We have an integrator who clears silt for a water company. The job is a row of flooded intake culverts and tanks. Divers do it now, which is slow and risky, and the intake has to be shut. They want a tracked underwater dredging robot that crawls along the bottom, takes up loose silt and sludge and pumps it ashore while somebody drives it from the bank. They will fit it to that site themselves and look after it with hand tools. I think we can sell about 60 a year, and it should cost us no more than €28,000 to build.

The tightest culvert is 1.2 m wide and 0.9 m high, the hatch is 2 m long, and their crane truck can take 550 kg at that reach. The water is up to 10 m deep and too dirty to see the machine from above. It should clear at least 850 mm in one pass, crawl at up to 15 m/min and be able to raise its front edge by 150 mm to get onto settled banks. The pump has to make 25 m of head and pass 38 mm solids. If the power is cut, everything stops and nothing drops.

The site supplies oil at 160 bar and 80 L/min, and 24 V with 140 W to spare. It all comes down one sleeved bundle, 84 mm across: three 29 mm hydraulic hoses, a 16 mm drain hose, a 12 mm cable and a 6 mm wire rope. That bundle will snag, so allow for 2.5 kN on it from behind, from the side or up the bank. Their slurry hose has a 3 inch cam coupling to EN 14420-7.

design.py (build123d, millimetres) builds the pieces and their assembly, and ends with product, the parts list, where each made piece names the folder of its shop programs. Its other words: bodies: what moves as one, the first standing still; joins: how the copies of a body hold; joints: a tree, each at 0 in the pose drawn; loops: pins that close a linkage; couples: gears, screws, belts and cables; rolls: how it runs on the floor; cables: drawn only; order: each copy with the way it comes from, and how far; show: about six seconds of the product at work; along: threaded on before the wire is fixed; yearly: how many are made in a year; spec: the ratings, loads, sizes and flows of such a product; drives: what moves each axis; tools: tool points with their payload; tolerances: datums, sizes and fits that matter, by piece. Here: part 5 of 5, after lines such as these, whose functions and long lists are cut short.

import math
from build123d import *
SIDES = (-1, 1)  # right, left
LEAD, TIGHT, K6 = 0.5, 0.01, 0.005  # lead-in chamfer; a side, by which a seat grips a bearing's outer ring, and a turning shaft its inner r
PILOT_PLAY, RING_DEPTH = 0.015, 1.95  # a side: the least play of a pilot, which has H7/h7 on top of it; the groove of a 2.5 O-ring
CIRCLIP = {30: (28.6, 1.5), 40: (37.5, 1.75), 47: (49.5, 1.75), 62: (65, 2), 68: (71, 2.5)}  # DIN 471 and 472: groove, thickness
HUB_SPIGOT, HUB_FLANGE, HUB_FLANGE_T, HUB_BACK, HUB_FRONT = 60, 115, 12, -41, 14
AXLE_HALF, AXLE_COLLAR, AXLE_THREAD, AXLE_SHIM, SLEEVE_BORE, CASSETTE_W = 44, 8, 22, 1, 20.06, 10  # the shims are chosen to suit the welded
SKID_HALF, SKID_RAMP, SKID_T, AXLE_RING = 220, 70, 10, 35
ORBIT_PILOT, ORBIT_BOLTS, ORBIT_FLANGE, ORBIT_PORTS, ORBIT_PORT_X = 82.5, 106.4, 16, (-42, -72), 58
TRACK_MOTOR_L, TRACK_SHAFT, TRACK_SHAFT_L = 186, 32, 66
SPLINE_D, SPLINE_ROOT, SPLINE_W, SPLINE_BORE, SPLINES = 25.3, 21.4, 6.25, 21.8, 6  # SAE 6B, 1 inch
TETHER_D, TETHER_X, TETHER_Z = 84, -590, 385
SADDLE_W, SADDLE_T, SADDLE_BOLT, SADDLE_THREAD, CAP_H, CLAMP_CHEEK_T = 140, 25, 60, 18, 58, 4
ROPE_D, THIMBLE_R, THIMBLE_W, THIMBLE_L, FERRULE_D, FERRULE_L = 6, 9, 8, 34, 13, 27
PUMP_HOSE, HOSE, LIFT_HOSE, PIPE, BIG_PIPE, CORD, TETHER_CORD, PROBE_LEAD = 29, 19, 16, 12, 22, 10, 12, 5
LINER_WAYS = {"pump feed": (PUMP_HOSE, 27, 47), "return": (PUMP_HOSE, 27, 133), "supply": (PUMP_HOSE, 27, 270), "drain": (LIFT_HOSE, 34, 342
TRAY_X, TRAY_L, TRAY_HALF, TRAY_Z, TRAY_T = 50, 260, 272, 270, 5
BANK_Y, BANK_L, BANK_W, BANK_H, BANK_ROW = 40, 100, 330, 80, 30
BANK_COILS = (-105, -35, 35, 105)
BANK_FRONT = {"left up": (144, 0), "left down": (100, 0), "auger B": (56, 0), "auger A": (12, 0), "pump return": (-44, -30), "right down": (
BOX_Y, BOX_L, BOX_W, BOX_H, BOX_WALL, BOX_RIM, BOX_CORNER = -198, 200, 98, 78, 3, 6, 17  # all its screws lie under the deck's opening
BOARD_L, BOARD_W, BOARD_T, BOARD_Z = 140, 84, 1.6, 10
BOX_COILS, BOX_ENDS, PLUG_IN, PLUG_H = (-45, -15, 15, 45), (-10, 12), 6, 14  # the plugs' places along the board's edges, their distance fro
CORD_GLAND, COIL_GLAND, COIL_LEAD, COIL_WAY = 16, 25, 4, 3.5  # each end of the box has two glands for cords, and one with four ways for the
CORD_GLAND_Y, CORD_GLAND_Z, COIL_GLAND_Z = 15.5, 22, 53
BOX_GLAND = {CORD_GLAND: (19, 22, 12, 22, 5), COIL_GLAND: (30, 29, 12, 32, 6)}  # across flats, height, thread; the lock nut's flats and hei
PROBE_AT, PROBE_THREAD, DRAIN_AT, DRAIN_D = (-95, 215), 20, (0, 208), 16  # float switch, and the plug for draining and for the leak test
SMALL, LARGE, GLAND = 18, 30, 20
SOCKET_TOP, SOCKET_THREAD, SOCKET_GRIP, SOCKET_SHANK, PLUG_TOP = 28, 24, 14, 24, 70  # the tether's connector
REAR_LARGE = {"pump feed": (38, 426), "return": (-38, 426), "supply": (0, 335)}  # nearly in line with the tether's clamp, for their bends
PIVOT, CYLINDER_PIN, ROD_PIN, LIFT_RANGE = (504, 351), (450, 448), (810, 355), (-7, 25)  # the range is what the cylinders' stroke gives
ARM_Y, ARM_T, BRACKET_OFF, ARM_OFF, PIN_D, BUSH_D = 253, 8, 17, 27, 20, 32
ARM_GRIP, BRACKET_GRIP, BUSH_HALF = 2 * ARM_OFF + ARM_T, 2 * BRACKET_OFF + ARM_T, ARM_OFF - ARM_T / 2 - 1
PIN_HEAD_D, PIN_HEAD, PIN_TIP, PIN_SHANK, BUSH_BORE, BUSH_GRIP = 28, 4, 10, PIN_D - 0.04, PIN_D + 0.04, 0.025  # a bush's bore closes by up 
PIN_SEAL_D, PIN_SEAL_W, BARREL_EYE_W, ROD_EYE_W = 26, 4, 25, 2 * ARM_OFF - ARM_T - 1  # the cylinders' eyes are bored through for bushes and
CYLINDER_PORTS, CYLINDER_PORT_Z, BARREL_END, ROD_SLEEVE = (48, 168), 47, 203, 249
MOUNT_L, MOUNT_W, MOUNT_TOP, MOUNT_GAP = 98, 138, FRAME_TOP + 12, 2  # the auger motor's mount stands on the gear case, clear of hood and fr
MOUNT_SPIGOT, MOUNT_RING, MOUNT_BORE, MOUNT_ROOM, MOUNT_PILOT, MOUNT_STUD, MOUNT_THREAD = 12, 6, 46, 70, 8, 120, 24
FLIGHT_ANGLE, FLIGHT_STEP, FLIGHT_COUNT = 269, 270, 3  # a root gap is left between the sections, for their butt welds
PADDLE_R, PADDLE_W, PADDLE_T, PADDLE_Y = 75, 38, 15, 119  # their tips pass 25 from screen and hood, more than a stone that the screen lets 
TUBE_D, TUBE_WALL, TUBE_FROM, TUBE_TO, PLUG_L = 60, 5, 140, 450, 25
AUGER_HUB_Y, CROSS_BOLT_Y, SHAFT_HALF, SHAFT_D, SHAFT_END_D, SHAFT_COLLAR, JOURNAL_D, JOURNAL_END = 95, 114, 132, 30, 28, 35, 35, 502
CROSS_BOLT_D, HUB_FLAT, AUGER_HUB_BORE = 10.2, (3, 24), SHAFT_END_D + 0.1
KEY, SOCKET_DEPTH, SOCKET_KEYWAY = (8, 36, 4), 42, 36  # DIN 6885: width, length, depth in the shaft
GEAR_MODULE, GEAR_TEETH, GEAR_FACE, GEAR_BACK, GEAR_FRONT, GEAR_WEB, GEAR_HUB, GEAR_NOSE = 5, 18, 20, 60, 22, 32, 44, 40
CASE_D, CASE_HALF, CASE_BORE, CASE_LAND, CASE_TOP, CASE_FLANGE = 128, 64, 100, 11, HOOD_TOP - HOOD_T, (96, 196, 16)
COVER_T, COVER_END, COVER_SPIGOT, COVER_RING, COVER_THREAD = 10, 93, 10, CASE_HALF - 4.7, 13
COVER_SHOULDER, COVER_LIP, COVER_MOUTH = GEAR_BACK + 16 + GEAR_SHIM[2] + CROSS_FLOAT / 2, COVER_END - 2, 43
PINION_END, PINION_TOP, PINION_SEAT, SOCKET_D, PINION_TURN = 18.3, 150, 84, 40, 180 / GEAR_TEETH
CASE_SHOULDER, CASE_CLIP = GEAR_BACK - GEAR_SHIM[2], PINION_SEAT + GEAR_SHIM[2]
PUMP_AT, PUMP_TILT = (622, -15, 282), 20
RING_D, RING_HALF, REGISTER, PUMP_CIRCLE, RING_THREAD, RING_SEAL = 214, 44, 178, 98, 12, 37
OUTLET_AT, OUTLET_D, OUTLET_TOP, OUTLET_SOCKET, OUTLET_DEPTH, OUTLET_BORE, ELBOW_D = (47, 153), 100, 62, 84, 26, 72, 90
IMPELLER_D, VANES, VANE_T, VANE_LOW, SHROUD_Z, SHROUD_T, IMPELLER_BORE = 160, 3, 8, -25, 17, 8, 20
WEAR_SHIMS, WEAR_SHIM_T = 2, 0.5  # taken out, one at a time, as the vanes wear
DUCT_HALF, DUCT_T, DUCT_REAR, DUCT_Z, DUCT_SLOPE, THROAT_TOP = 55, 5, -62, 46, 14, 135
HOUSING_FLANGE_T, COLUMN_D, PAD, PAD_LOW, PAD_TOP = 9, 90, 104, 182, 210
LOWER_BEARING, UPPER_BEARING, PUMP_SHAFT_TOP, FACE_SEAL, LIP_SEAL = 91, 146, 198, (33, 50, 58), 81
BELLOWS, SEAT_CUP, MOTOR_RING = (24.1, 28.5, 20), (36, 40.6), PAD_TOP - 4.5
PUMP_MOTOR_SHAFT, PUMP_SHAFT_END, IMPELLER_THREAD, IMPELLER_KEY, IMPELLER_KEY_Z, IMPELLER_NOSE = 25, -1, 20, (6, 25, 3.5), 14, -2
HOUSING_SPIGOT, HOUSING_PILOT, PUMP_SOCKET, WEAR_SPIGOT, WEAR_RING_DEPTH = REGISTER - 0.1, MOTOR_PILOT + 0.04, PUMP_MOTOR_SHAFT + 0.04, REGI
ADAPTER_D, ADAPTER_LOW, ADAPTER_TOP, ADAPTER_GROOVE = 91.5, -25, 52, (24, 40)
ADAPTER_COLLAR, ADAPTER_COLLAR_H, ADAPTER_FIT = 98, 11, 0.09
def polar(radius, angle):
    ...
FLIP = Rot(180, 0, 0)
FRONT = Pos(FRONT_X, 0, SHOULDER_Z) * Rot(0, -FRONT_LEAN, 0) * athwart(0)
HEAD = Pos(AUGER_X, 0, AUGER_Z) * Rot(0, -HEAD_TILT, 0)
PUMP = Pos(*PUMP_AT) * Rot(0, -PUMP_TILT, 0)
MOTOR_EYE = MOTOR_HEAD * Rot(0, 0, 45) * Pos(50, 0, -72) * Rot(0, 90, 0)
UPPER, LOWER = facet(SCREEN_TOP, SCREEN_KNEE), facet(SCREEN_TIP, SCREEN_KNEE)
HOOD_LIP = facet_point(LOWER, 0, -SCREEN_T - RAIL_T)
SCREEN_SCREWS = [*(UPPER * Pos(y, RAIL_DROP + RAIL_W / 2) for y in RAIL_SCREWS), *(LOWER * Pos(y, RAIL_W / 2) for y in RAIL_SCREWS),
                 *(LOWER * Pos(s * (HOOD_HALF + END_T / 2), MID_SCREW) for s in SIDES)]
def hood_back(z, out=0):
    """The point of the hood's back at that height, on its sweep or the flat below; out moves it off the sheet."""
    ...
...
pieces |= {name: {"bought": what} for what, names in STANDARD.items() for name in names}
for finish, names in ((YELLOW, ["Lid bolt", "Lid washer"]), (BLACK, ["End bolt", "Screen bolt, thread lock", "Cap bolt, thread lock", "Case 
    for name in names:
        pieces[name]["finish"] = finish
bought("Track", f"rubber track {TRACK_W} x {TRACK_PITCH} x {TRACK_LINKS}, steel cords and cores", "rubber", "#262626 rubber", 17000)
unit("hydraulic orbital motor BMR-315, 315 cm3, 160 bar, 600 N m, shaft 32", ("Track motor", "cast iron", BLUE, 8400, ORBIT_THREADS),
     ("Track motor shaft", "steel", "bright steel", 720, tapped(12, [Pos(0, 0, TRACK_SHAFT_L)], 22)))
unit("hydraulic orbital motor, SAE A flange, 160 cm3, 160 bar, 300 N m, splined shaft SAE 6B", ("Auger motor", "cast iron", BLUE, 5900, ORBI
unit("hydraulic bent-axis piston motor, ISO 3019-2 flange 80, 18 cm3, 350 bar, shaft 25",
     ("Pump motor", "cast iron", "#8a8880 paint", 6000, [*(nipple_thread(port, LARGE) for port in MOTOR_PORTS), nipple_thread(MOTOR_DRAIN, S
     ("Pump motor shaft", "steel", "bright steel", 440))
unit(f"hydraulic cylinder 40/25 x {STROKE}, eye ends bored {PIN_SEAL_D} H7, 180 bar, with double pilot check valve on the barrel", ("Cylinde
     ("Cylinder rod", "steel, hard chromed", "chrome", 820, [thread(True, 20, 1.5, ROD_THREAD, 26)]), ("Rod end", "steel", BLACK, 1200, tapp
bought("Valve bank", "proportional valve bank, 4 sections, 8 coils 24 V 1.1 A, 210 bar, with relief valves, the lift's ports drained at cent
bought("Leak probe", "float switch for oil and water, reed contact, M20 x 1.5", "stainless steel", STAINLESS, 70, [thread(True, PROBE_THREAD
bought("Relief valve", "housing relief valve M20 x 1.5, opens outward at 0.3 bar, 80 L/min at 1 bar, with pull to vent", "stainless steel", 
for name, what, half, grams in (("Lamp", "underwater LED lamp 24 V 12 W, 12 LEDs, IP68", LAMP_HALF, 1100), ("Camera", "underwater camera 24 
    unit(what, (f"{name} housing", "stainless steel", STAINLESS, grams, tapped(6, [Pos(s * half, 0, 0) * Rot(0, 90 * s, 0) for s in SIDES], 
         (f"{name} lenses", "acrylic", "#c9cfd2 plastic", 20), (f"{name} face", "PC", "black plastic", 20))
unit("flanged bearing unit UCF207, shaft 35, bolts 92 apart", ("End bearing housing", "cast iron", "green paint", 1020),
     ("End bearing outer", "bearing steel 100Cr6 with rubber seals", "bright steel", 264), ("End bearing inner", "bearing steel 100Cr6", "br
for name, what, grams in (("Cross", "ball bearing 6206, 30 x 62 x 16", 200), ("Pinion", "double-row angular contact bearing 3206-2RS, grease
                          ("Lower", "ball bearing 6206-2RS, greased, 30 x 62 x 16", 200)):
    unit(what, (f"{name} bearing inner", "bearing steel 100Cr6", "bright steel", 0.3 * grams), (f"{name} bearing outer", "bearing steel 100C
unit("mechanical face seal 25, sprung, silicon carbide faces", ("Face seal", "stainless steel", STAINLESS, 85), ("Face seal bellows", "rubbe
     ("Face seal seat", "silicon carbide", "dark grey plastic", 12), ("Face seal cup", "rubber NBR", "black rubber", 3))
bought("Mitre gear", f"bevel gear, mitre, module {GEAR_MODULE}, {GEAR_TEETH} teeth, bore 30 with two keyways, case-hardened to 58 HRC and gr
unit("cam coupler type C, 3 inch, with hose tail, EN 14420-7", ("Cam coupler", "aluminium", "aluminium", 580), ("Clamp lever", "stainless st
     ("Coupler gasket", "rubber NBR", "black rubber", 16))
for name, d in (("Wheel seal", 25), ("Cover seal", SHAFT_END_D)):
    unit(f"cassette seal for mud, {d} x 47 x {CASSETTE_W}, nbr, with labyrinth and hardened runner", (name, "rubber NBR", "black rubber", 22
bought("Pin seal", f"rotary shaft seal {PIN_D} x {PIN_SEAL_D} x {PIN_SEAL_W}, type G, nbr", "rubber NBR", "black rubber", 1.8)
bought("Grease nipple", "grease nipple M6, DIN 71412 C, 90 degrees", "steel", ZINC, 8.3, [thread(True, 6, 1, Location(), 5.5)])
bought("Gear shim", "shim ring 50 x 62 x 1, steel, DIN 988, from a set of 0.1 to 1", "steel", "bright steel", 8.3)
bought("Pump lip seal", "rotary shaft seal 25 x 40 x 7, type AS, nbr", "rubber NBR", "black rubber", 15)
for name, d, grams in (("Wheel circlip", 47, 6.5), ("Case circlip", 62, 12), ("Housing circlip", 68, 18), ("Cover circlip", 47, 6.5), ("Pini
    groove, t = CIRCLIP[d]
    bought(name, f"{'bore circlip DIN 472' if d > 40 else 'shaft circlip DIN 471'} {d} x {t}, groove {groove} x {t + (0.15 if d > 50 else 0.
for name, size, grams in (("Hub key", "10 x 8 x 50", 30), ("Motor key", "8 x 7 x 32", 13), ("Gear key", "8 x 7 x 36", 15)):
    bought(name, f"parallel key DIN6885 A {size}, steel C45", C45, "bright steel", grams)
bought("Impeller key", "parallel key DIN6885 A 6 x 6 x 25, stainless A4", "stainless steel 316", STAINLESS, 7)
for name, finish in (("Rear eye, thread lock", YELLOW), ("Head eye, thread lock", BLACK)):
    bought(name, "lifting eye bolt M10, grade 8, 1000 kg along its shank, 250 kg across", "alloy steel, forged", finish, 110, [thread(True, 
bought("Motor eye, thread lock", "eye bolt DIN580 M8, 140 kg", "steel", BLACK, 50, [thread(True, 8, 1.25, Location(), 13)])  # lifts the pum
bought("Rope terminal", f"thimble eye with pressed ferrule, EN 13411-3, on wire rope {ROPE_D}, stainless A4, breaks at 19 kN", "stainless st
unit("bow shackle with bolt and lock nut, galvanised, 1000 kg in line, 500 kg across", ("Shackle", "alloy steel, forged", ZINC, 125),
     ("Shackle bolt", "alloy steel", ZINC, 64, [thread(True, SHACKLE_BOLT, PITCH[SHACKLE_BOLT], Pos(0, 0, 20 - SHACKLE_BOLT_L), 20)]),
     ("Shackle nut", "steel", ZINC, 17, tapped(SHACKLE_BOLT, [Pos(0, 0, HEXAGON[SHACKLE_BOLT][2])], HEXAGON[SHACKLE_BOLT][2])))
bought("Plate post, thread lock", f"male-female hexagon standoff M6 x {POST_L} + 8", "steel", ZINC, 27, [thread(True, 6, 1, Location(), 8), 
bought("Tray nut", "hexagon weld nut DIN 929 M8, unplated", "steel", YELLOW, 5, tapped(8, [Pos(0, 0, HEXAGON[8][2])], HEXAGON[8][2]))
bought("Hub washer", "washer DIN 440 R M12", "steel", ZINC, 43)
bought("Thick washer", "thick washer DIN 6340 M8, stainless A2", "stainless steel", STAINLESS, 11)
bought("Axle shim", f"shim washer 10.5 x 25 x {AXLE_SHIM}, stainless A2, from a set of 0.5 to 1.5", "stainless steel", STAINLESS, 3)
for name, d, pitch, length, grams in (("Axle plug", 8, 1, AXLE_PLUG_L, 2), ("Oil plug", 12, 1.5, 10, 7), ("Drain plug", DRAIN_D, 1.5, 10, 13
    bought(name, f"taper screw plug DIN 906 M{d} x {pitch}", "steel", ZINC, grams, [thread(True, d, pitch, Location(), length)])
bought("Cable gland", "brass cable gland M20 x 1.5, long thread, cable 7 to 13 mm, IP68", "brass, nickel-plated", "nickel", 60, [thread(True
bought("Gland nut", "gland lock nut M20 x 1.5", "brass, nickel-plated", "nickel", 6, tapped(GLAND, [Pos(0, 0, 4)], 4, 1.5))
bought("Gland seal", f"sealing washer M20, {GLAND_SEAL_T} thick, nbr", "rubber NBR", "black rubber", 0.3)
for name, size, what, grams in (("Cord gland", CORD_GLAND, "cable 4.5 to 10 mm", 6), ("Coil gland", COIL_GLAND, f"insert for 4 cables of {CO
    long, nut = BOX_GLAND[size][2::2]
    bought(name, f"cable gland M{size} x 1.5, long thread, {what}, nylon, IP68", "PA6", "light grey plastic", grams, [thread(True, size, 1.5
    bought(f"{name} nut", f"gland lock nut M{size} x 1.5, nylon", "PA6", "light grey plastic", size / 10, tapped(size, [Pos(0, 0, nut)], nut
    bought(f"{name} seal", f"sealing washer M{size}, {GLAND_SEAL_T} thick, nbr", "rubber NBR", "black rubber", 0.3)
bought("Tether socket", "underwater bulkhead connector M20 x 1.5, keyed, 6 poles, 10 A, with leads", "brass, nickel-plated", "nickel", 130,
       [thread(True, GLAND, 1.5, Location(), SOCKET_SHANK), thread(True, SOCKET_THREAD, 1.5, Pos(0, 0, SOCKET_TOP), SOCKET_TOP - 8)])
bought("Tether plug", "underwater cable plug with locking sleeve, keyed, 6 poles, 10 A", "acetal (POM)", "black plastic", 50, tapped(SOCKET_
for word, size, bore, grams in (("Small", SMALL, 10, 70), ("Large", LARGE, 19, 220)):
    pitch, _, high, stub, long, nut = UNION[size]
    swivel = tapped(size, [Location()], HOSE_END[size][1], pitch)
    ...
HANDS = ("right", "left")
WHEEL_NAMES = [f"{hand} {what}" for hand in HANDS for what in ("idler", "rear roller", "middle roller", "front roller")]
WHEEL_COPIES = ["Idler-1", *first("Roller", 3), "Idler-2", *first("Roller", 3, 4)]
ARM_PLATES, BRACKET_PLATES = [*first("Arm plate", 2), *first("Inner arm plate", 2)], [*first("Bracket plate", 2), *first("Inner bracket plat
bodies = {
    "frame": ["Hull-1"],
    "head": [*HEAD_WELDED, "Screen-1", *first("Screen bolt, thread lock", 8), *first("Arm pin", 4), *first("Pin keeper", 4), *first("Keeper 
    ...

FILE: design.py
for k, hand in enumerate(HANDS, 1):
    bodies[f"{hand} sprocket"] = [*(f"{piece}-{k}" for piece in ("Sprocket", "Sprocket hub", "Track motor shaft", "Hub key", "Hub washer", "Hub bolt, thread lock")), *first("Sprocket bolt, thread lock", 6, 6 * k - 5)]
    bodies[f"{hand} barrel"] = [f"Cylinder barrel-{k}", f"Eye bush-{k}", *first("Pin seal", 2, 2 * k + 3)]
    bodies[f"{hand} rod"] = [f"Cylinder rod-{k}", f"Rod end-{k}", *first("Eye bush", 2, 2 * k + 1), *first("Pin seal", 2, 2 * k + 7)]
for k, (name, copy) in enumerate(zip(WHEEL_NAMES, WHEEL_COPIES), 1):
    bodies[name] = [copy, f"Wheel circlip-{k}", *first("Wheel bearing outer", 2, 2 * k - 1), *first("Wheel seal", 2, 2 * k - 1)]
for name, (_, _, _, body) in FITTINGS.items():
    bodies[body].append(fitting_copy(name))


def joined(how, one, *others):
    return [[one, other, how] for other in others]


joins = [  # all welds are MAG fillets; those of the body are continuous, ground flush under the gasket and tested for leaks
    *joined("weld", "Hull-1", "Front wall-1", "Rear wall-1", "Deck ring-1", "Tray-1", *first("Cross member", 2)),
    *joined("weld", "Deck ring-1", "Front wall-1", "Rear wall-1"), *joined("weld", "Doubler-1", "Front wall-1", *BRACKET_PLATES),
    *joined("weld", "Cross member-1", *named("Cross flange", 1, 3)), *joined("weld", "Cross member-2", *named("Cross flange", 2, 4)), *joined("weld", "Tow bar-1", "Rear wall-1", "Tether saddle-1", "Tow lug-1"),
    *joined("weld", "Tray-1", *first("Tray nut", 4)), *joined("weld", "Rear wall-1", *first("Eye boss", 2)),
    *joined("weld", "Tether saddle-1", *first("Clamp cheek", 2)), *joined("weld", "Tether cap-1", *first("Clamp cheek", 2, 3)),
    *joined("glue", "Hull-1", *first("Name plate", 2)), *joined("clamp", "Tether liner-1", "Tether saddle-1", "Tether cap-1"),
    *joined("press", "Driver box-1", *first("Insert", 10)),  # knurled inserts, pressed in hot
    *joined("weld", "Hood-1", *first("End plate", 2), *first("Screen rail", 2), *ARM_PLATES, "Frame bar-1", *first("Frame stub", 2), *first("Frame end", 2), "Pump seat-1", *first("Duct side", 2), "Duct floor-1", *named("Eye boss", 3, 4)),
    *joined("weld", "Frame bar-1", *first("Frame end", 2), "Camera plate-1"), *joined("weld", "Frame stub-1", "Frame end-1"), *joined("weld", "Frame stub-2", "Frame end-2", "Camera plate-1"),
    *joined("weld", "Pump seat-1", *first("Duct side", 2), "Duct floor-1"), *joined("weld", "Duct floor-1", *first("Duct side", 2)),
    # the outer rings of the 3206 and the 6008 are push fits in H7, held between a shoulder and a circlip
    *joined("press", "Gear case-1", "Pinion bearing outer-1"), *joined("snap", "Gear case-1", "Case circlip-1"),
    *joined("press", "Pinion shaft-1", "Pinion bearing inner-1"), *joined("snap", "Pinion shaft-1", "Pinion circlip-1"), *joined("press", "Cross shaft-1", *first("Cross bearing inner", 2), *first("Cover seal runner", 2)),
    *joined("press", "Bearing housing-1", "Upper bearing outer-1", "Lower bearing outer-1", "Pump lip seal-1", "Face seal cup-1"), *joined("snap", "Bearing housing-1", "Housing circlip-1"),
    *joined("press", "Pump shaft-1", "Upper bearing inner-1", "Lower bearing inner-1", "Face seal bellows-1"), *joined("snap", "Pump shaft-1", "Pump shaft circlip-1"),
    *joined("press", "Volute-1", "Outlet adapter-1"),  # with retaining compound, which also seals it
    *joined("linked", "Shackle-1", "Rope terminal-1"),
]
for k, hand in ((1, "Left"), (2, "Right")):
    joins += [
        *joined("weld", f"Lamp pedestal-{k}", "Lid-1", f"Lamp disc-{k}"), *joined("press", f"Pivot bush-{k}", *BRACKET_PLATES[k - 1::2], *first("Pin seal", 2, 2 * k - 1)),
        *joined("press", f"Cylinder barrel-{k}", f"Eye bush-{k}", *first("Pin seal", 2, 2 * k + 3)), *joined("press", f"Rod end-{k}", *first("Eye bush", 2, 2 * k + 1), *first("Pin seal", 2, 2 * k + 7)),
        *joined("weld", f"Beam top-{k}", f"Inner cheek-{k}", f"Outer cheek-{k}", f"Track skid-{k}"), *joined("weld", f"Tension plate-{k}", f"Inner cheek-{k}", f"Outer cheek-{k}"),
        *joined("weld", f"Fork bridge-{k}", *first("Fork leg", 2, 2 * k - 1)), *joined("weld", f"Arm spacer-{k}", *ARM_PLATES[k - 1::2]), *joined("weld", f"Bracket spacer-{k}", *BRACKET_PLATES[k - 1::2]),
        *joined("weld", f"Auger tube-{k}", f"Auger hub-{k}", f"Auger journal-{k}", *first(f"{hand} hand flight", FLIGHT_COUNT)), *joined("weld", f"Auger hub-{k}", f"Auger paddle-{k}"),
        *joined("press", f"Case cover-{k}", f"Cross bearing outer-{k}", f"Cover seal-{k}"), *joined("snap", f"Case cover-{k}", f"Cover circlip-{k}"),
    ]
for k, copy in enumerate(WHEEL_COPIES, 1):
    joins += [*joined("press", copy, *first("Wheel bearing outer", 2, 2 * k - 1), *first("Wheel seal", 2, 2 * k - 1)), [copy, f"Wheel circlip-{k}", "snap"],
              *joined("press", f"Wheel axle-{k}", *first("Wheel bearing inner", 2, 2 * k - 1)), *([f"Seal sleeve-{n}", f"Wheel seal runner-{n}", "press"] for n in (2 * k - 1, 2 * k))]

X, Y, Z = [1, 0, 0], [0, 1, 0], [0, 0, 1]
BACK, DOWNWARD = [-1, 0, 0], [0, 0, -1]


def hinge(name, on, moves, at, axis, **more):
    return {"name": name, "type": "hinge", "on": on, "moves": moves, "at": at, "axis": axis, **more}


joints = [
    hinge("lift", "frame", "head", [PIVOT[0], 0, PIVOT[1]], [0, -1, 0], range=list(LIFT_RANGE)),
    hinge("auger motor", "head", "pinion", spot(HEAD, z=PINION_SEAT), way(HEAD)),
    hinge("auger", "head", "auger", spot(HEAD), Y),
    hinge("pump", "head", "impeller", spot(PUMP, z=UPPER_BEARING), way(PUMP, z=-1)),
    hinge("shackle", "frame", "shackle", spot(SHACKLE), Z, slack=True),
    *(hinge(name, "frame", name, spot(place), Y) for name, place in zip(WHEEL_NAMES, WHEELS)),
]
for hand, sprocket, cylinder in zip(HANDS, SPROCKETS, CYLINDERS):
    joints += [hinge(f"{hand} track", "frame", f"{hand} sprocket", spot(sprocket), Y), hinge(f"{hand} cylinder swing", "frame", f"{hand} barrel", spot(cylinder), Y),
               {"name": f"{hand} cylinder", "type": "slide", "on": f"{hand} barrel", "moves": f"{hand} rod", "at": spot(cylinder, BARREL_END), "axis": way(cylinder, 1, 0, 0)}]


def bearing(name, k, come, travel=70):
    return put([f"{name} bearing inner-{k}", f"{name} bearing outer-{k}"], come, travel)


def opposite(v):
    return [-c for c in v]


def wheel_steps(k):
    out = way(WHEELS[k - 1])
    return [group(f"axle {k}", put(f"Wheel axle-{k}"), bearing("Wheel", 2 * k - 1, out, 35), bearing("Wheel", 2 * k, opposite(out), 35),
                  put(f"Axle O-ring-{2 * k - 1}", out, 15), put(f"Axle O-ring-{2 * k}", opposite(out), 15)),
            group(f"wheel {k}", put(WHEEL_COPIES[k - 1]), put(f"@axle {k}", out, 90), put(f"Wheel circlip-{k}", out, 20),
                  *(put([f"{piece}-{n}" for piece in together], come, 25) for together in (["Seal sleeve"], ["Wheel seal", "Wheel seal runner"]) for n, come in ((2 * k - 1, out), (2 * k, opposite(out)))),
                  put(f"Axle plug-{k}", out, 40))]  # after 25 mL of gear oil


def track_steps(k):
    out, wheels = way(SPROCKETS[k - 1]), range(4 * k - 3, 4 * k + 1)
    inward = opposite(out)
    return [
        *(step for n in wheels for step in wheel_steps(n)),
        group(f"fork {k}", put(f"Fork bridge-{k}"), put(f"Fork leg-{2 * k - 1}", [0, -1, 0], 20), put(f"Fork leg-{2 * k}", Y, 20), put(f"Tension rod-{k}", BACK, 20), put(f"Jam nut-{k}", BACK, 220), put(f"Tension nut-{2 * k - 1}", BACK, 60),
              put(f"Tension washer-{2 * k - 1}", BACK, 45)),
        group(f"sprocket {k}", put(f"Sprocket hub-{k}"), put(f"Sprocket-{k}", out, 30), put(first("Sprocket bolt, thread lock", 6, 6 * k - 5), out, 35)),
        group(f"track frame {k}", put(f"Inner cheek-{k}"), put(f"Beam top-{k}", out, 20), put(f"Tension plate-{k}", out, 20), put(f"Outer cheek-{k}", out, 20), put(f"Track skid-{k}", Z, 20),
              put(f"@fork {k}", X, 400), put(f"Tension washer-{2 * k}", BACK, 30), put(f"Tension nut-{2 * k}", BACK, 30), put(f"@wheel {wheels[0]}", X, 170), *(put(f"@wheel {n}", DOWNWARD, 80) for n in wheels[1:]),
              put(first("Axle shim", 2, 8 * k - 7), X, 60), put(first("Axle shim", 6, 8 * k - 5), DOWNWARD, 40),
              put(f"Idler washer-{2 * k - 1}", out, 10), put(f"Idler washer-{2 * k}", inward, 10),
              put(named("Axle bolt, thread lock", *(2 * n - 1 for n in wheels)), out, 30), put(named("Axle bolt, thread lock", *(2 * n for n in wheels)), inward, 30),
              put([f"Track motor-{k}", f"Track motor shaft-{k}"], inward, 80), put(first("Track motor bolt, thread lock", 2, 2 * k - 1), inward, 45), put(first("Track motor nut", 2, 2 * k - 1), out, 20),
              put(f"Hub key-{k}", X, 10), put(f"@sprocket {k}", out, 70), put(f"Hub washer-{k}", out, 10), put(f"Hub bolt, thread lock-{k}", out, 30)),
    ]


def union_steps():
    steps = []
    for word, size in (("Small", SMALL), ("Large", LARGE)):
        for k, name in enumerate(ways(size), 1):
            come = [way(WAYS[name][0], z=80), [0, 0, 220]]
            steps += [{"put": [f"{word} bonded seal-{k}"], "path": come}, {"put": [f"{word} union-{k}"], "path": come}, through_deck(f"{word} union nut-{k}", WAYS[name][0] * FLIP, 45)]
    for k, ((place, _), copy) in enumerate(zip(GLANDS, (*first("Cable gland", 2), "Tether socket-1", "Relief valve-1")), 1):
        steps += [put(f"Gland seal-{k}", way(place), 10), put(copy, way(place), 30), through_deck(f"Gland nut-{k}", place * FLIP, 45)]
    return steps + [through_deck(fitting_copy(f"inner {name}"), FITTINGS[f"inner {name}"][0], 15) for name in WAYS]


def box_gland_steps():
    for name, size in (("Cord gland", CORD_GLAND), ("Coil gland", COIL_GLAND)):
        for k, place in enumerate(BOX_GLANDS[size], 1):
            yield from (put(f"{name} seal-{k}", way(place), 10), put(f"{name}-{k}", way(place), 20), put(f"{name} nut-{k}", way(place, z=-1), 30))


def both_ends(piece, k, out, travel):
    """Copy k goes in from outboard, and the next from inboard."""
    return put(f"{piece}-{k}", out, travel), put(f"{piece}-{k + 1}", opposite(out), travel)


def cylinder_steps(k, out):
    pins, inward = (2 * k - 1, 2 * k, k + 4), opposite(out)
    return [group(f"cylinder {k}", put([f"Cylinder barrel-{k}", f"Cylinder rod-{k}", f"Rod end-{k}"]), put(f"Eye bush-{k}", out, 30), *both_ends("Eye bush", 2 * k + 1, out, 30),
                  *both_ends("Pin seal", 2 * k + 3, out, 10), *both_ends("Pin seal", 2 * k + 7, out, 10)),
            put(f"@cylinder {k}", [0.7, 0, 0.7], 140), put([*first("Arm pin", 2, 2 * k - 1), f"Cylinder pin-{k}"], out, 80),
            *(step for n in pins for step in (put(f"Pin keeper-{n}", way(KEEPERS[n - 1], 1, 0, 0), 8), put(first("Keeper bolt, thread lock", 2, 2 * n - 1), inward, 15))),
            put(named("Grease nipple", *pins), inward, 8)]


def light_steps(name, k, n, place):
    return [put([f"{name} housing-{k}", f"{name} lenses-{k}", f"{name} face-{k}"], way(place), 70), *(put(f"Tilt screw, thread lock-{m}", way(TILT_SCREWS[m - 1]), 15) for m in (2 * n - 1, 2 * n))]


AHEAD, ABOVE, AXIS = way(FRONT), way(HEAD), way(PUMP)
RIGHT, BELOW, UNDER = [0, -1, 0], opposite(ABOVE), opposite(AXIS)
OUT = (RIGHT, Y)
UNDER_DECK = [[0, 0, 20], [0, 6, 0], [0, 0, 240]]  # the driver box and its lid pass inside the deck's edge
order = [
    group("tray", put("Tray-1"), put(first("Tray nut", 4), DOWNWARD, 10)), put("Hull-1"), put("@tray", BACK, 480), put("Deck ring-1"), put("Rear wall-1", BACK), put("Front wall-1", AHEAD), put("Doubler-1", AHEAD), put(BRACKET_PLATES, AHEAD),
    put(first("Bracket spacer", 2), DOWNWARD, 40), put(first("Cross member", 2), DOWNWARD), put(named("Cross flange", 1, 2), RIGHT), put(named("Cross flange", 3, 4), Y), put("Tow bar-1", BACK), put("Tow lug-1", BACK, 20), put("Tether saddle-1"),
    put("Clamp cheek-1", BACK, 10), put("Clamp cheek-2", X, 10), put(first("Eye boss", 2), BACK, 30), put(first("Rear eye, thread lock", 2), BACK, 20), put("Drain plug-1", BACK, 15),
    *(put(f"{piece}-{k}", out) for piece in ("Pivot bush", "Name plate") for k, out in enumerate(OUT, 1)), *both_ends("Pin seal", 1, RIGHT, 10), *both_ends("Pin seal", 3, Y, 10),
    *(step for k, out in enumerate(OUT, 1) for step in (*track_steps(k), put(f"@track frame {k}", out, 220), put(first("Frame bolt, thread lock", 8, 8 * k - 7), opposite(out), 25), {"put": [f"Track-{k}"], "in_place": "wound"})),
    *union_steps(),
    put("Valve bank-1", Z, 260), put(first("Bank bolt, thread lock", 4), Z, 250), put("Leak probe-1", Z, 310),
    group("driver", put("Driver box-1"), put(first("Insert", 10), Z, 10), *box_gland_steps(), put("Driver board-1", Z, 90), put(first("Board screw", 6), Z, 80)),
    {"put": ["@driver"], "path": UNDER_DECK}, put(first("Box screw, thread lock", 4), Z, 250),
    *screwed_on(*(name for name in FITTINGS if name.startswith("bank"))),
    *(group(f"auger half {k}", put(f"Auger tube-{k}"), put(f"Auger hub-{k}", opposite(out), 30), put(f"Auger journal-{k}", out, 30), put(f"Auger paddle-{k}", way(PADDLES[k - 1], 1, 0, 0), 20),
            *(put(copy, out, 400) for copy in first(f"{hand} hand flight", FLIGHT_COUNT)),
            put([f"End bearing {part}-{k}" for part in ("housing", "outer", "inner")], out)) for k, hand, out in zip((1, 2), ("Left", "Right"), OUT)),
    *(group(f"cover {k}", put(f"Case cover-{k}"), put(f"Cover O-ring-{k}", opposite(out), 15), put([f"Cover seal-{k}", f"Cover seal runner-{k}"], opposite(out), 45),
            put(f"Cover circlip-{k}", opposite(out), 35), put(f"Gear shim-{k}", opposite(out), 30)) for k, out in enumerate(OUT, 1)),
    group("pinion shaft", put("Pinion shaft-1"), bearing("Pinion", 1, BELOW), *(put(f"Gear key-{k}", way(GEAR_KEYS[k - 1]), 10) for k in (3, 4))),
    group("cross shaft", put("Cross shaft-1"), *(put(f"Gear key-{k}", way(GEAR_KEYS[k - 1]), 10) for k in (1, 2)), put("Mitre gear-1", RIGHT, 110), bearing("Cross", 1, RIGHT, 80)),
    # the shims are chosen at a trial fit, to each gear's mounting distance; backlash and contact are checked through the filler's hole
    group("auger", put("Gear case-1"), put("Gear shim-3", ABOVE, 55), put("@pinion shaft", ABOVE, 90), put("Gear shim-4", ABOVE, 70), put("Case circlip-1", ABOVE, 70),
          {"put": ["Mitre gear-2"], "path": [way(HEAD, z=-43), [0, 130, 0]]}, {"put": ["Pinion circlip-1"], "path": [way(HEAD, z=-20), [0, 100, 0]]}, put("@cross shaft", RIGHT, 210), bearing("Cross", 2, Y, 80),
          *(step for k, out in enumerate(OUT, 1) for step in (put(f"@cover {k}", out, 90), put(first("Cover screw, thread lock", 6, 6 * k - 5), out, 25))), *(put(f"Oil plug-{k}", way(HEAD * plug), 15) for k, plug in enumerate(CASE_PLUGS, 1)),
          *(step for k, out in enumerate(OUT, 1) for step in (put(f"@auger half {k}", out, 50), put(f"Cross bolt-{k}", way(HEAD, 1, 0, 0), 75), put(f"Cross bolt nut-{k}", way(HEAD, -1, 0, 0), 20)))),
    group("pump shaft", put("Pump shaft-1"), bearing("Upper", 1, AXIS), put("Pump shaft circlip-1", AXIS, 45), bearing("Lower", 1, UNDER, 110)),
    group("pump drive", put("Bearing housing-1"), put("Pump lip seal-1", AXIS, 140), put("@pump shaft", AXIS, 220), put("Housing circlip-1", AXIS), put("Motor O-ring-1", AXIS, 20),
          put(["Face seal seat-1", "Face seal cup-1", "Face seal-1", "Face seal bellows-1"], UNDER, 80),
          put("Impeller key-1", way(PUMP, 1, 0, 0), 10), put("Impeller-1", UNDER, 40), put("Thick washer-1", UNDER, 30), put("Impeller screw, thread lock-1", UNDER, 45), put("Pump O-ring-2", UNDER, 80),
          *(put(f"Oil plug-{k}", way(PUMP * plug), 15) for k, plug in enumerate(HOUSING_PLUGS, 3)), *(put(f"{piece}-{k + more}", out, 20) for k, out in enumerate(OUT, 1) for piece, more in (("Pump handle", 0), ("Thick washer", 1), ("Handle bolt, thread lock", 0)))),
    group("wear plate", put("Wear plate-1"), put("Pump O-ring-1", AXIS, 20)),
    group("pump motor", put(["Pump motor-1", "Pump motor shaft-1"]), put("Motor key-1", way(PUMP_KEY), 10), put("Motor eye, thread lock-1", way(PUMP_MOTOR * MOTOR_EYE), 20)),
    group("pump", put("Volute-1"), put("Outlet adapter-1", AXIS, 30), put("@wear plate", UNDER, 40), *(put(copy, AXIS, 10) for copy in first("Wear shim", WEAR_SHIMS)), put("@pump drive", AXIS, 100),
          put(first("Pump bolt, thread lock", 6), AXIS, 25), put("@pump motor", AXIS),
          *({"put": [f"Pump motor bolt, thread lock-{k}"], "path": [way(PUMP, z=31), way(PUMP, *polar(80, a), 0)]} for k, a in enumerate(range(45, 360, 90), 1))),
    group("motor mount", put("Motor mount-1"), put("Mount O-ring-1", BELOW, 15), put("Pilot O-ring-1", ABOVE, 10)),
    group("tether cap", put("Tether cap-1"), put("Clamp cheek-3", BACK, 10), put("Clamp cheek-4", X, 10)),
    group("head", put("Hood-1"), put("Screen rail-1", way(UPPER), 20), put("Screen rail-2", way(LOWER), 20), put("End plate-1", RIGHT), put("End plate-2", Y),
          put(ARM_PLATES, [-0.7, 0, 0.7], 80), put(first("Arm spacer", 2)), put(["Frame bar-1", *first("Frame stub", 2)], ABOVE), put(first("Frame end", 2), ABOVE), put("Camera plate-1", ABOVE),
          put("Duct floor-1", BACK), put("Duct side-1", RIGHT, 30), put("Duct side-2", Y, 30), put("Pump seat-1", BACK, 40), put(named("Eye boss", 3, 4), ABOVE, 30),
          {"put": ["@auger"], "path": [way(HEAD, 29, 0, -46), way(HEAD, 200, 0, -140)]}, put(first("Case bolt, thread lock", 4), ABOVE, 50),
          *(step for k, out in enumerate(OUT, 1) for step in (put(first("End bolt", 4, 4 * k - 3), out, 50), put(first("End nut", 4, 4 * k - 3), opposite(out), 18))),
          put(first("Auger motor stud, thread lock", 2), ABOVE, 30), put("@motor mount", ABOVE, 115), put(["Auger motor-1", "Auger motor shaft-1"], ABOVE), put(first("Auger motor nut", 2), ABOVE, 20),
          put("@pump", AXIS, 200), put(first("Seat bolt, thread lock", 4), UNDER, 35), put(["Cam coupler-1", "Coupler gasket-1"], AXIS),
          *(put(f"Clamp lever-{k}", way(OUTLET * place, 1, 0, 0), 27) for k, place in enumerate(CLAMP_LEVERS, 1)),  # they come pinned in the coupler and are swung shut
          put("Screen-1", X), *(put(f"Screen bolt, thread lock-{k}", way(screw), 15) for k, screw in enumerate(SCREEN_SCREWS, 1)), put(first("Head eye, thread lock", 2), ABOVE, 20),
          put("Camera stirrup-1", ABOVE), put("Stirrup bolt, thread lock-3", ABOVE, 20), *light_steps("Camera", 1, 3, CAMERA)),
    *screwed_on("front drain"), put("@head", X, 200), *cylinder_steps(1, RIGHT), *cylinder_steps(2, Y),
    put("Small quick coupling-1", BACK, 15), put(first("Large quick coupling", 3), BACK, 15),
    *screwed_on(*(name for name in FITTINGS if not name.startswith(("inner", "bank", "front drain")))), put("Tether plug-1", BACK, 20),
    group("shackle", put("Shackle-1"), {"put": ["Rope terminal-1"], "along": "Shackle-1"}), put("@shackle", BACK, 40), put("Shackle bolt-1"), put("Shackle nut-1", DOWNWARD, 20),
    put("Tether liner-1"), put("@tether cap"), put(first("Cap bolt, thread lock", 2), Z, 75),
    # the box is still open: the leads are drawn through its glands, screwed into their plugs and plugged in, and the glands are tightened
    *({"put": [copy], "path": UNDER_DECK} for copy in ("Box gasket-1", "Box lid-1")), put(first("Box lid screw", 4), Z, 180),
    group("lid", put("Lid-1"), put(first("Lamp pedestal", 2)), put(first("Lamp disc", 2))),
    put("Lid gasket-1", Z, 20), put("@lid", Z, 30), put(first("Lid washer", 24), Z, 10), put(first("Lid bolt", 24), Z, 22), put(first("Lamp stirrup", 2)), put(first("Stirrup bolt, thread lock", 2), Z, 20),
    *light_steps("Lamp", 1, 1, LAMPS[0]), *light_steps("Lamp", 2, 2, LAMPS[1]),
    *(step for k, out in enumerate(OUT, 1) for step in (put(first("Plate post, thread lock", 4, 4 * k - 3), out, 15), put(f"Side plate-{k}", out, 30), put(first("Plate screw, thread lock", 4, 4 * k - 3), out, 15))),
]


def end(place, body="frame", z=0):
    """A cable's end; it leaves along the place's z."""
    return body, spot(place, z=z), way(place)


def tail(name):
    place, size, bent, body = FITTINGS[name]
    return end(place * hose_tail(size, bent), body)


def on(body, *points):
    return [(body, list(point)) for point in points]


def cable(d, start, finish, *between, look="#161616 rubber"):
    """A point that has no heading of its own takes that of the fair curve through all of them."""
    points = [start, *(point for run in between for point in run), (*finish[:2], opposite(finish[2]))]
    chords = [Vector(b[1]) - Vector(a[1]) for a, b in zip(points, points[1:])]
    headings = [Vector(point[2]) if len(point) > 2 else chords[k].normalized() for k, point in enumerate(points)]
    for k in 10 * [k for k, point in enumerate(points) if len(point) == 2]:
        before, after = chords[k - 1], chords[k]
        headings[k] = ((before.normalized() * 3 - headings[k - 1]) * after.length + (after.normalized() * 3 - headings[k + 1]) * before.length).normalized()
    return {"d": d, "finish": look, "through": [[*point[:2], [round(v, 4) for v in heading]] for point, heading in zip(points, headings)]}


def s_bend(start, finish):
    """The middle of two equal arcs that join two parallel ends."""
    chord, heading = Vector(finish[1]) - Vector(start[1]), Vector(start[2])
    return [("frame", spot(Pos(start[1]), *(chord / 2)), [round(v, 4) for v in chord * (2 * heading.dot(chord) / chord.length**2) - heading])]


def in_tether(name):
    return end(TETHER * Pos(*polar(*LINER_WAYS[name][1:])))


def gland(k, inward=False):
    """A cable's straight run through a gland."""
    place = GLANDS[k][0]
    return [("frame", spot(place, z=z), way(place, z=-1 if inward else 1)) for z in ((24, -19) if inward else (-19, 24))]


def box_gland(size, k, u=0, v=0):
    """A cable's straight run through a gland, into the driver box."""
    place, (_, high, long, _, _) = BOX_GLANDS[size][k], BOX_GLAND[size]
    return [("frame", spot(place, u, v, z), way(place, z=-1)) for z in (high, -long)]


def wired(d, start, k, *between):
    """A cord that runs straight from its gland to the plug behind it."""
    return cable(d, start, end(BOX * BOX_WAYS[CORD_GLAND][k], z=(BOARD_L - BOX_L) / 2 - PLUG_IN), *between, box_gland(CORD_GLAND, k))


def coil_lead(side, k):
    """Along the bank, round into the gland at that end of the box, and down to its section's plug."""
    coil, run = BANK * Pos(side * (BANK_L / 2 + 44), BANK_COILS[k], 58) * Rot(0, 90 * side, 0), box_gland(COIL_GLAND, side > 0, *COIL_WAYS[k])
    (mouth_x, y, z), x = run[0][1], TRAY_X + side * (155 + 7 * k)
    plug = BOX * Pos(BOX_COILS[k] + 3.5 * side, BOARD_W / 2 - PLUG_IN, BOARD_Z + PLUG_H)
    return cable(COIL_LEAD, end(coil), end(plug), [("frame", [x, at, z], RIGHT) for at in (coil.position.Y - abs(x - coil.position.X), y + abs(x - mouth_x))], run)

# Hoses: compact two-wire braid for 210 bar, in spiral guards. Least radii: DN19 R 95, DN10 R 65, DN6 (lift and drain) R 50.
# Over the whole lift the tether's large hoses keep R 240, the pump's loops R 99, the auger's and the tracks' hoses R 90, and the lift's and the drain R 75.
cables = [
    cable(PUMP_HOSE, tail("front pump feed"), tail("pump feed"), on("head", (738, -35, 632), (700, 20, 704), (609, 35, 735))),
    cable(PUMP_HOSE, tail("front pump return"), tail("pump return"), on("head", (754, -98, 587), (728, -41, 678), (644, -20, 718))),
    cable(HOSE, tail("auger B"), tail("front auger B"), on("head", (915, -133, 409), (794, -160, 395), (702, -90, 427), (641, 13, 456))),
    cable(HOSE, tail("auger A"), tail("front auger A"), on("head", (923, -144, 386), (806, -182, 375), (713, -111, 398), (658, 22, 430))),
    cable(LIFT_HOSE, tail("drain"), tail("front drain"), on("head", (444, 43, 436))),  # down beside the motor, not round its back: it stays 20 from the wall at full lift
    cable(LIFT_HOSE, tail("right down"), tail("front right down"), on("right barrel", (695, -292, 492), (755, -246, 435), (736, -190, 373), (688, -161, 354))),
    cable(LIFT_HOSE, tail("left down"), tail("front left down"), on("left barrel", (748, 267, 514), (799, 212, 454), (773, 186, 372), (712, 196, 333))),
    *(cable(LIFT_HOSE, tail(f"{hand} up"), tail(f"front {hand} up"), on(f"{hand} barrel", (540, s * 201, 482))) for hand, s in zip(HANDS, SIDES)),
    *(cable(HOSE, tail(f"{hand} {name}"), tail(f"rear {hand} {name}"), on("frame", *((x, s * y, z) for x, y, z in points))) for hand, s in zip(HANDS, SIDES)
      for name, points in (("A", ((-494, 264, 279), (-492, 206, 330), (-411, 165, 387))), ("B", ((-492, 232, 276), (-478, 151, 349), (-413, 128, 397))))),
    *(cable(PUMP_HOSE, tail(f"rear {name}"), in_tether(name), s_bend(tail(f"rear {name}"), in_tether(name))) for name in REAR_LARGE),
    cable(LIFT_HOSE, tail("rear drain"), in_tether("drain"), on("frame", (-424, 192, 436), (-471, 145, 416), (-492, 92, 396), (-530, 50, 380))),
    cable(TETHER_D, end(TETHER * FLIP, z=SADDLE_T / 2), ("frame", [-1170, -430, TETHER_D / 2], [0.57, 0.82, 0]), on("frame", (-746, 0, 345), (-941, -70, 128)), look="#3c4038 rubber"),  # it falls away in R 250
    cable(ROPE_D, end(ROPE_END), ("frame", [-850, -10, 240], [0.8, 0.1, 0.6]), look=STAINLESS),  # it runs on in the sleeve, and takes the tether's pull
    # steel pipes in the body
    *(cable(PIPE, tail(f"bank {name}"), tail(f"inner {'front' if name in BANK_FRONT else 'rear'} {name}"), look=ZINC) for name, (_, size) in bank_ports().items() if size == SMALL),
    cable(BIG_PIPE, tail("bank supply"), tail("inner rear supply"), on("frame", (-66, 9, 404), (-102, -1, 370), (-139, -1, 341)), look=ZINC),
    cable(BIG_PIPE, tail("bank return"), tail("inner rear return"), look=ZINC),
    cable(BIG_PIPE, tail("bank pump return"), tail("inner front pump return"), on("frame", (177, -69, 398), (236, -105, 343)), look=ZINC),
    cable(BIG_PIPE, tail("inner rear pump feed"), tail("inner front pump feed"), on("frame", (-45, 0, 450), (115, -90, 424)), look=ZINC),
    cable(PIPE, tail("inner rear drain"), tail("inner front drain"), on("frame", (-49, 133, 426), (180, 5, 409), (254, -79, 312)), look=ZINC),
    # electric cables
    cable(TETHER_CORD, in_tether("cable"), end(SOCKET, z=PLUG_TOP), on("frame", (-528, -47, 382), (-439, -129, 423))),
    wired(CORD, end(SOCKET * FLIP, z=SOCKET_SHANK), 0, on("frame", (-156, -202, 371))),
    wired(PROBE_LEAD, end(TRAY * Pos(*PROBE_AT), z=16), 1, on("frame", (-66, 205, 314)), [("frame", [-100, y, TRAY_Z + CORD_GLAND_Z], RIGHT) for y in (120, -155)]),
    wired(CORD, end(LAMPS[0] * LAMP_GLANDS[1]), 3, on("frame", (174, -164, 633), (182, -109, 637), (333, -135, 637), (421, -141, 613), (455, -120, 489)), gland(0, True), on("frame", (296, -103, 368), (243, -159, 318))),
    cable(CORD, end(LAMPS[0] * LAMP_GLANDS[0]), end(LAMPS[1] * LAMP_GLANDS[1]),
          on("frame", (156, -254, 576), (70, -270, 527), (-30, -272, 530), (-130, -265, 560), (-222, -262, 556), (-288, -256, 515), (-311, -208, 489), (-282, -159, 515), (-215, -146, 530), (-140, -128, 534), (-68, -67, 592))),
    wired(CORD, end(CAMERA * FLIP, "head", 52), 2, on("head", (751, 183, 495), (573, 206, 611)), gland(1, True), on("frame", (292, 146, 393), (270, 46, 301), (261, -117, 266), (227, -190, 283))),
    *(coil_lead(s, k) for k in range(len(BANK_COILS)) for s in SIDES),
]


def bore_fit(d, z, size="H7", **more):
    return {"at": [0, 0, z], "d": round(d, 3), "size": size, "ra": 1.6, **more}


def shaft_fit(d, z, size="h7", **more):
    return {"at": [0, round(-d / 2, 4), z], "size": size, "ra": 1.6, **more}


def sealed_pilot(d, z, size, depth=RING_DEPTH, floor="h9"):
    """The pilot, and the floor of its O-ring's groove at z."""
    return shaft_fit(d, z + 3, size), shaft_fit(d - 2 * depth, z, floor)


def face_at(*point, within=0.1):
    return {"at": list(point), "place": within}


# Each fit counts from the size as drawn; bearing seats are drawn in the middle of k6.
FITS = {
    **{wheel: [bore_fit(47 - 2 * TIGHT, 0)] for wheel in ("Idler", "Roller")},
    "Wheel axle": [fit for s in SIDES for fit in (shaft_fit(20, s * (AXLE_COLLAR + 7), "js7", ra=0.8), shaft_fit(20 - 2 * RING_DEPTH, s * AXLE_RING, "h9"))],
    "Seal sleeve": [bore_fit(SLEEVE_BORE, 10, "H8"), shaft_fit(25, 10)],
    "Sprocket hub": [bore_fit(TRACK_SHAFT + 2 * PILOT_PLAY, 0), shaft_fit(HUB_SPIGOT, 0, "h9")],
    **{f"{which} pin": [shaft_fit(PIN_SHANK, -ARM_T, ra=0.4)] for which in ("Arm", "Cylinder")},
    "Pivot bush": [bore_fit(BUSH_BORE, 10), shaft_fit(BUSH_D + 2 * BUSH_GRIP, 0, "js7"), *(bore_fit(PIN_SEAL_D, s * (BUSH_HALF - 2), "H8") for s in SIDES)],
    "Eye bush": [bore_fit(BUSH_BORE, 5), shaft_fit(PIN_SEAL_D + 2 * BUSH_GRIP, 0, "js7")],
    **{plate: [bore_fit(PIN_D, 0, at=[*at, ARM_T / 2]) for at in (PIVOT, ROD_PIN)] for plate in ("Arm plate", "Inner arm plate")},
    **{plate: [bore_fit(d, 0, at=[*at, ARM_T / 2]) for d, at in ((BUSH_D, PIVOT), (PIN_D, CYLINDER_PIN))] for plate in ("Bracket plate", "Inner bracket plate")},
    "Gear case": [bore_fit(62, GEAR_BACK + 12, position=0.05), face_at(29, 0, CASE_SHOULDER), face_at(31.5, 0, CASE_CLIP + CIRCLIP[62][1] + 0.1),
                  *(fit for s in SIDES for fit in (bore_fit(CASE_BORE, 0, at=[0, s * COVER_RING, 0], position=0.05), face_at(0, s * CASE_HALF, -57)))],
    "Case cover": [bore_fit(62 - 2 * TIGHT, GEAR_BACK + 8, position=0.05), bore_fit(47, COVER_LIP - 5, "H8", position=0.05), *sealed_pilot(CASE_BORE - 2 * PILOT_PLAY, COVER_RING, "h7"),
                   face_at(0, 57, CASE_HALF, within=0.05), face_at(28, 0, COVER_SHOULDER, within=0.05)],
    "Motor mount": [bore_fit(ORBIT_PILOT + 2 * PILOT_PLAY, MOUNT_TOP - 5, position=0.05), *sealed_pilot(62 - 2 * PILOT_PLAY, CASE_TOP - MOUNT_RING, "h7"), face_at(ORBIT_PILOT / 2 + 2, 0, MOUNT_TOP - RING_DEPTH, within=0.05)],
    "Cross shaft": [*(fit for s in SIDES for fit in (shaft_fit(SHAFT_D + 2 * K6, s * (GEAR_BACK + 8), "js6", ra=0.8), shaft_fit(SHAFT_END_D, s * COVER_LIP, ra=0.8))), *(face_at(0, 16.5, z) for z in (-GEAR_FRONT, GEAR_BACK))],
    "Pinion shaft": [shaft_fit(SHAFT_D + 2 * K6, GEAR_BACK + 12, "js6", ra=0.8), bore_fit(SPLINE_BORE, PINION_TOP - SOCKET_DEPTH + 3, "H9"), face_at(0, 18, PINION_SEAT, within=0.05), face_at(0, 14.7, GEAR_FRONT - 1.6, within=0.05)],
    "Auger hub": [bore_fit(AUGER_HUB_BORE, TUBE_FROM, "H9")],
    "Auger journal": [shaft_fit(JOURNAL_D - 2 * TIGHT, JOURNAL_END - 20)],
    "Volute": [bore_fit(OUTLET_SOCKET, 0, at=[*OUTLET_AT, OUTLET_TOP - 12]), *(bore_fit(REGISTER, s * RING_SEAL, "H8") for s in SIDES)],
    "Wear plate": [*sealed_pilot(WEAR_SPIGOT, -RING_SEAL, "h10", WEAR_RING_DEPTH, "h10")],  # hardened after turning; its O-ring is squeezed 15 to 20%
    "Bearing housing": [*(bore_fit(d, z, position=0.05) for d, z in ((62 - 2 * TIGHT, LOWER_BEARING + 7), (68, UPPER_BEARING + 7), (HOUSING_PILOT, PAD_TOP - 8))), bore_fit(HOUSING_PILOT + 2 * RING_DEPTH, MOTOR_RING, "H9"),
                        *(bore_fit(40, z + 4, "H8") for z in (FACE_SEAL[1], LIP_SEAL)), *sealed_pilot(HOUSING_SPIGOT, RING_SEAL, "h8")],
    "Pump shaft": [shaft_fit(IMPELLER_BORE, IMPELLER_KEY_Z, "h6", ra=0.8), shaft_fit(25, LIP_SEAL, "h8", ra=0.4), *(shaft_fit(d + 2 * K6, z + 7, "js6", ra=0.8) for d, z in ((30, LOWER_BEARING), (40, UPPER_BEARING))),
                   bore_fit(PUMP_SOCKET, PUMP_SHAFT_TOP - 20, position=0.03)],
    "Impeller": [bore_fit(IMPELLER_BORE + 0.02, IMPELLER_KEY_Z, ra=0.8)],
    "Outlet adapter": [shaft_fit(OUTLET_SOCKET + ADAPTER_FIT, ADAPTER_LOW / 2, "js7")],
}

product = {
    "name": "Tracked underwater pipeline dredging robot",
    "yearly": 60,
    "pieces": pieces,
    "bodies": bodies,
    "joins": joins,
    "joints": joints,
    "loops": [{"between": [f"{hand} rod", "head"], "at": [ROD_PIN[0], s * ARM_Y, ROD_PIN[1]], "axis": Y} for hand, s in zip(HANDS, SIDES)],
    "couples": [{"follows": "auger", "drive": "auger motor", "ratio": 1, "between": ["Mitre gear-1", "Mitre gear-2"]},
                *({"follows": name, "drive": f"{HANDS[k // 4]} track", "between": [copy, f"Sprocket-{k // 4 + 1}"], "belt": f"Track-{k // 4 + 1}"} for k, (name, copy) in enumerate(zip(WHEEL_NAMES, WHEEL_COPIES)))],
    "drives": [
        *({"joint": f"{hand} track", "by": [f"Track motor-{k}", f"Track motor shaft-{k}"], "rated": 430, "peak": 600, "speed": 114} for k, hand in enumerate(HANDS, 1)),
        {"joint": "lift", "by": ["Cylinder barrel-1", "Cylinder rod-1"], "rated": 1400, "peak": 1800, "speed": 6},
        {"joint": "auger motor", "by": ["Auger motor-1", "Auger motor shaft-1"], "rated": 220, "peak": 300, "speed": 600},
        {"joint": "pump", "by": ["Pump motor-1", "Pump motor shaft-1"], "rated": 40, "peak": 43, "speed": 16320},
    ],
    "tolerances": {name: {"general": "ISO 2768-mK", "features": features} for name, features in FITS.items()},
    "rolls": {"along": X, "wheels": []},  # it runs on its tracks: no wheel touches the floor
    "tools": [{"on": "Hood-1", "at": [HOOD_LIP[0], 0, HOOD_LIP[1] + 2], "payload_kg": 30}],  # mud in the hood, an estimate
    # Oil: the shore station gives 160 bar, 80 L/min, through the tether: pump 50, auger 17, tracks 13. The pump motor has a feed of its own, and a case drain;
    #   the supply hose feeds the bank's four sections (right track, left track, lift, auger); all come back through the bank's return.
    #   Relief valves in the bank limit the auger's ports to 140 bar and the tracks' to 150.
    # 24 V, 4.5 A at most: from the shore cabinet, set to 26 V for the drop in two cores of 2.5 mm2, through the tether's plug and socket to J1 of the driver board,
    #   with RS-485 and the camera's video pair.
    #   8 valve coils, 1.1 A each, three at a time by the board's limit: Q1 to Q8, on J2 to J5.  2 lamps, 0.5 A each: Q9, on J6.  Camera, 0.2 A: on J7.  Leak probe: input on J8.
    # 5 V, 50 mA: the board's regulator, for its controller and bus driver.
    # Stop: the buttons on the shore cabinet and the handset drop the station's contactor and the 24 V; the spools spring to centre, and check valves on the cylinders hold the head.
    "cables": cables,
    "order": order,
    "show": [
        {"move": {"lift": 24}, "seconds": 1.2},
        {"light": True, "move": {"roll": 200, "right track": 90, "left track": 90}, "seconds": 1},
        {"move": {"lift": 0, "auger motor": 360, "pump": 720}, "seconds": 1.3},
        {"move": {"roll": 600, "right track": 270, "left track": 270, "auger motor": 1080, "pump": 2880}, "seconds": 2.5, "steady": True},
    ],
    "spec": {
        "size": [1650, None, 750],
        "grams": 420000, "volts": 24, "watts": 140, "ip": 68, "depth_m": 10, "use": "outdoor, wet",
        "flows": [{"of": "water", "bar": 2.5, "in": [round(hood_back(THROAT_TOP - 35, 8)[0]), PUMP_AT[1], THROAT_TOP - 35], "out": spot(OUTLET, z=160), "bore": 38}],
        "loads": [{"in": "Volute-1", "bar": 3}, {"on": "Hood-1", "newtons": 2500, "way": BACK, "at": [HOOD_LIP[0], 0, HOOD_LIP[1] + 2]}, {"on": "Tow bar-1", "newtons": 2500, "way": BACK},  # 25 m of slurry; the tracks' pull
                  {"on": "Rope terminal-1", "newtons": 2500, "way": BACK}, *({"on": "Tow lug-1", "newtons": 2500, "way": pull, "at": spot(SHACKLE)} for pull in (Y, Z)),  # the tether's pull: astern, in a turn, and up a bank
                  *({"on": f"{eye} eye, thread lock-1", "newtons": 1400, "way": Z} for eye in ("Rear", "Head")),  # a leg of the sling
                  {"on": "Auger paddle-1", "newtons": 4000, "way": way(PADDLES[0]), "at": spot(PADDLES[0], (PADDLE_R - TUBE_D / 2) / 2)}],  # a stone that stalls the auger
    },
}
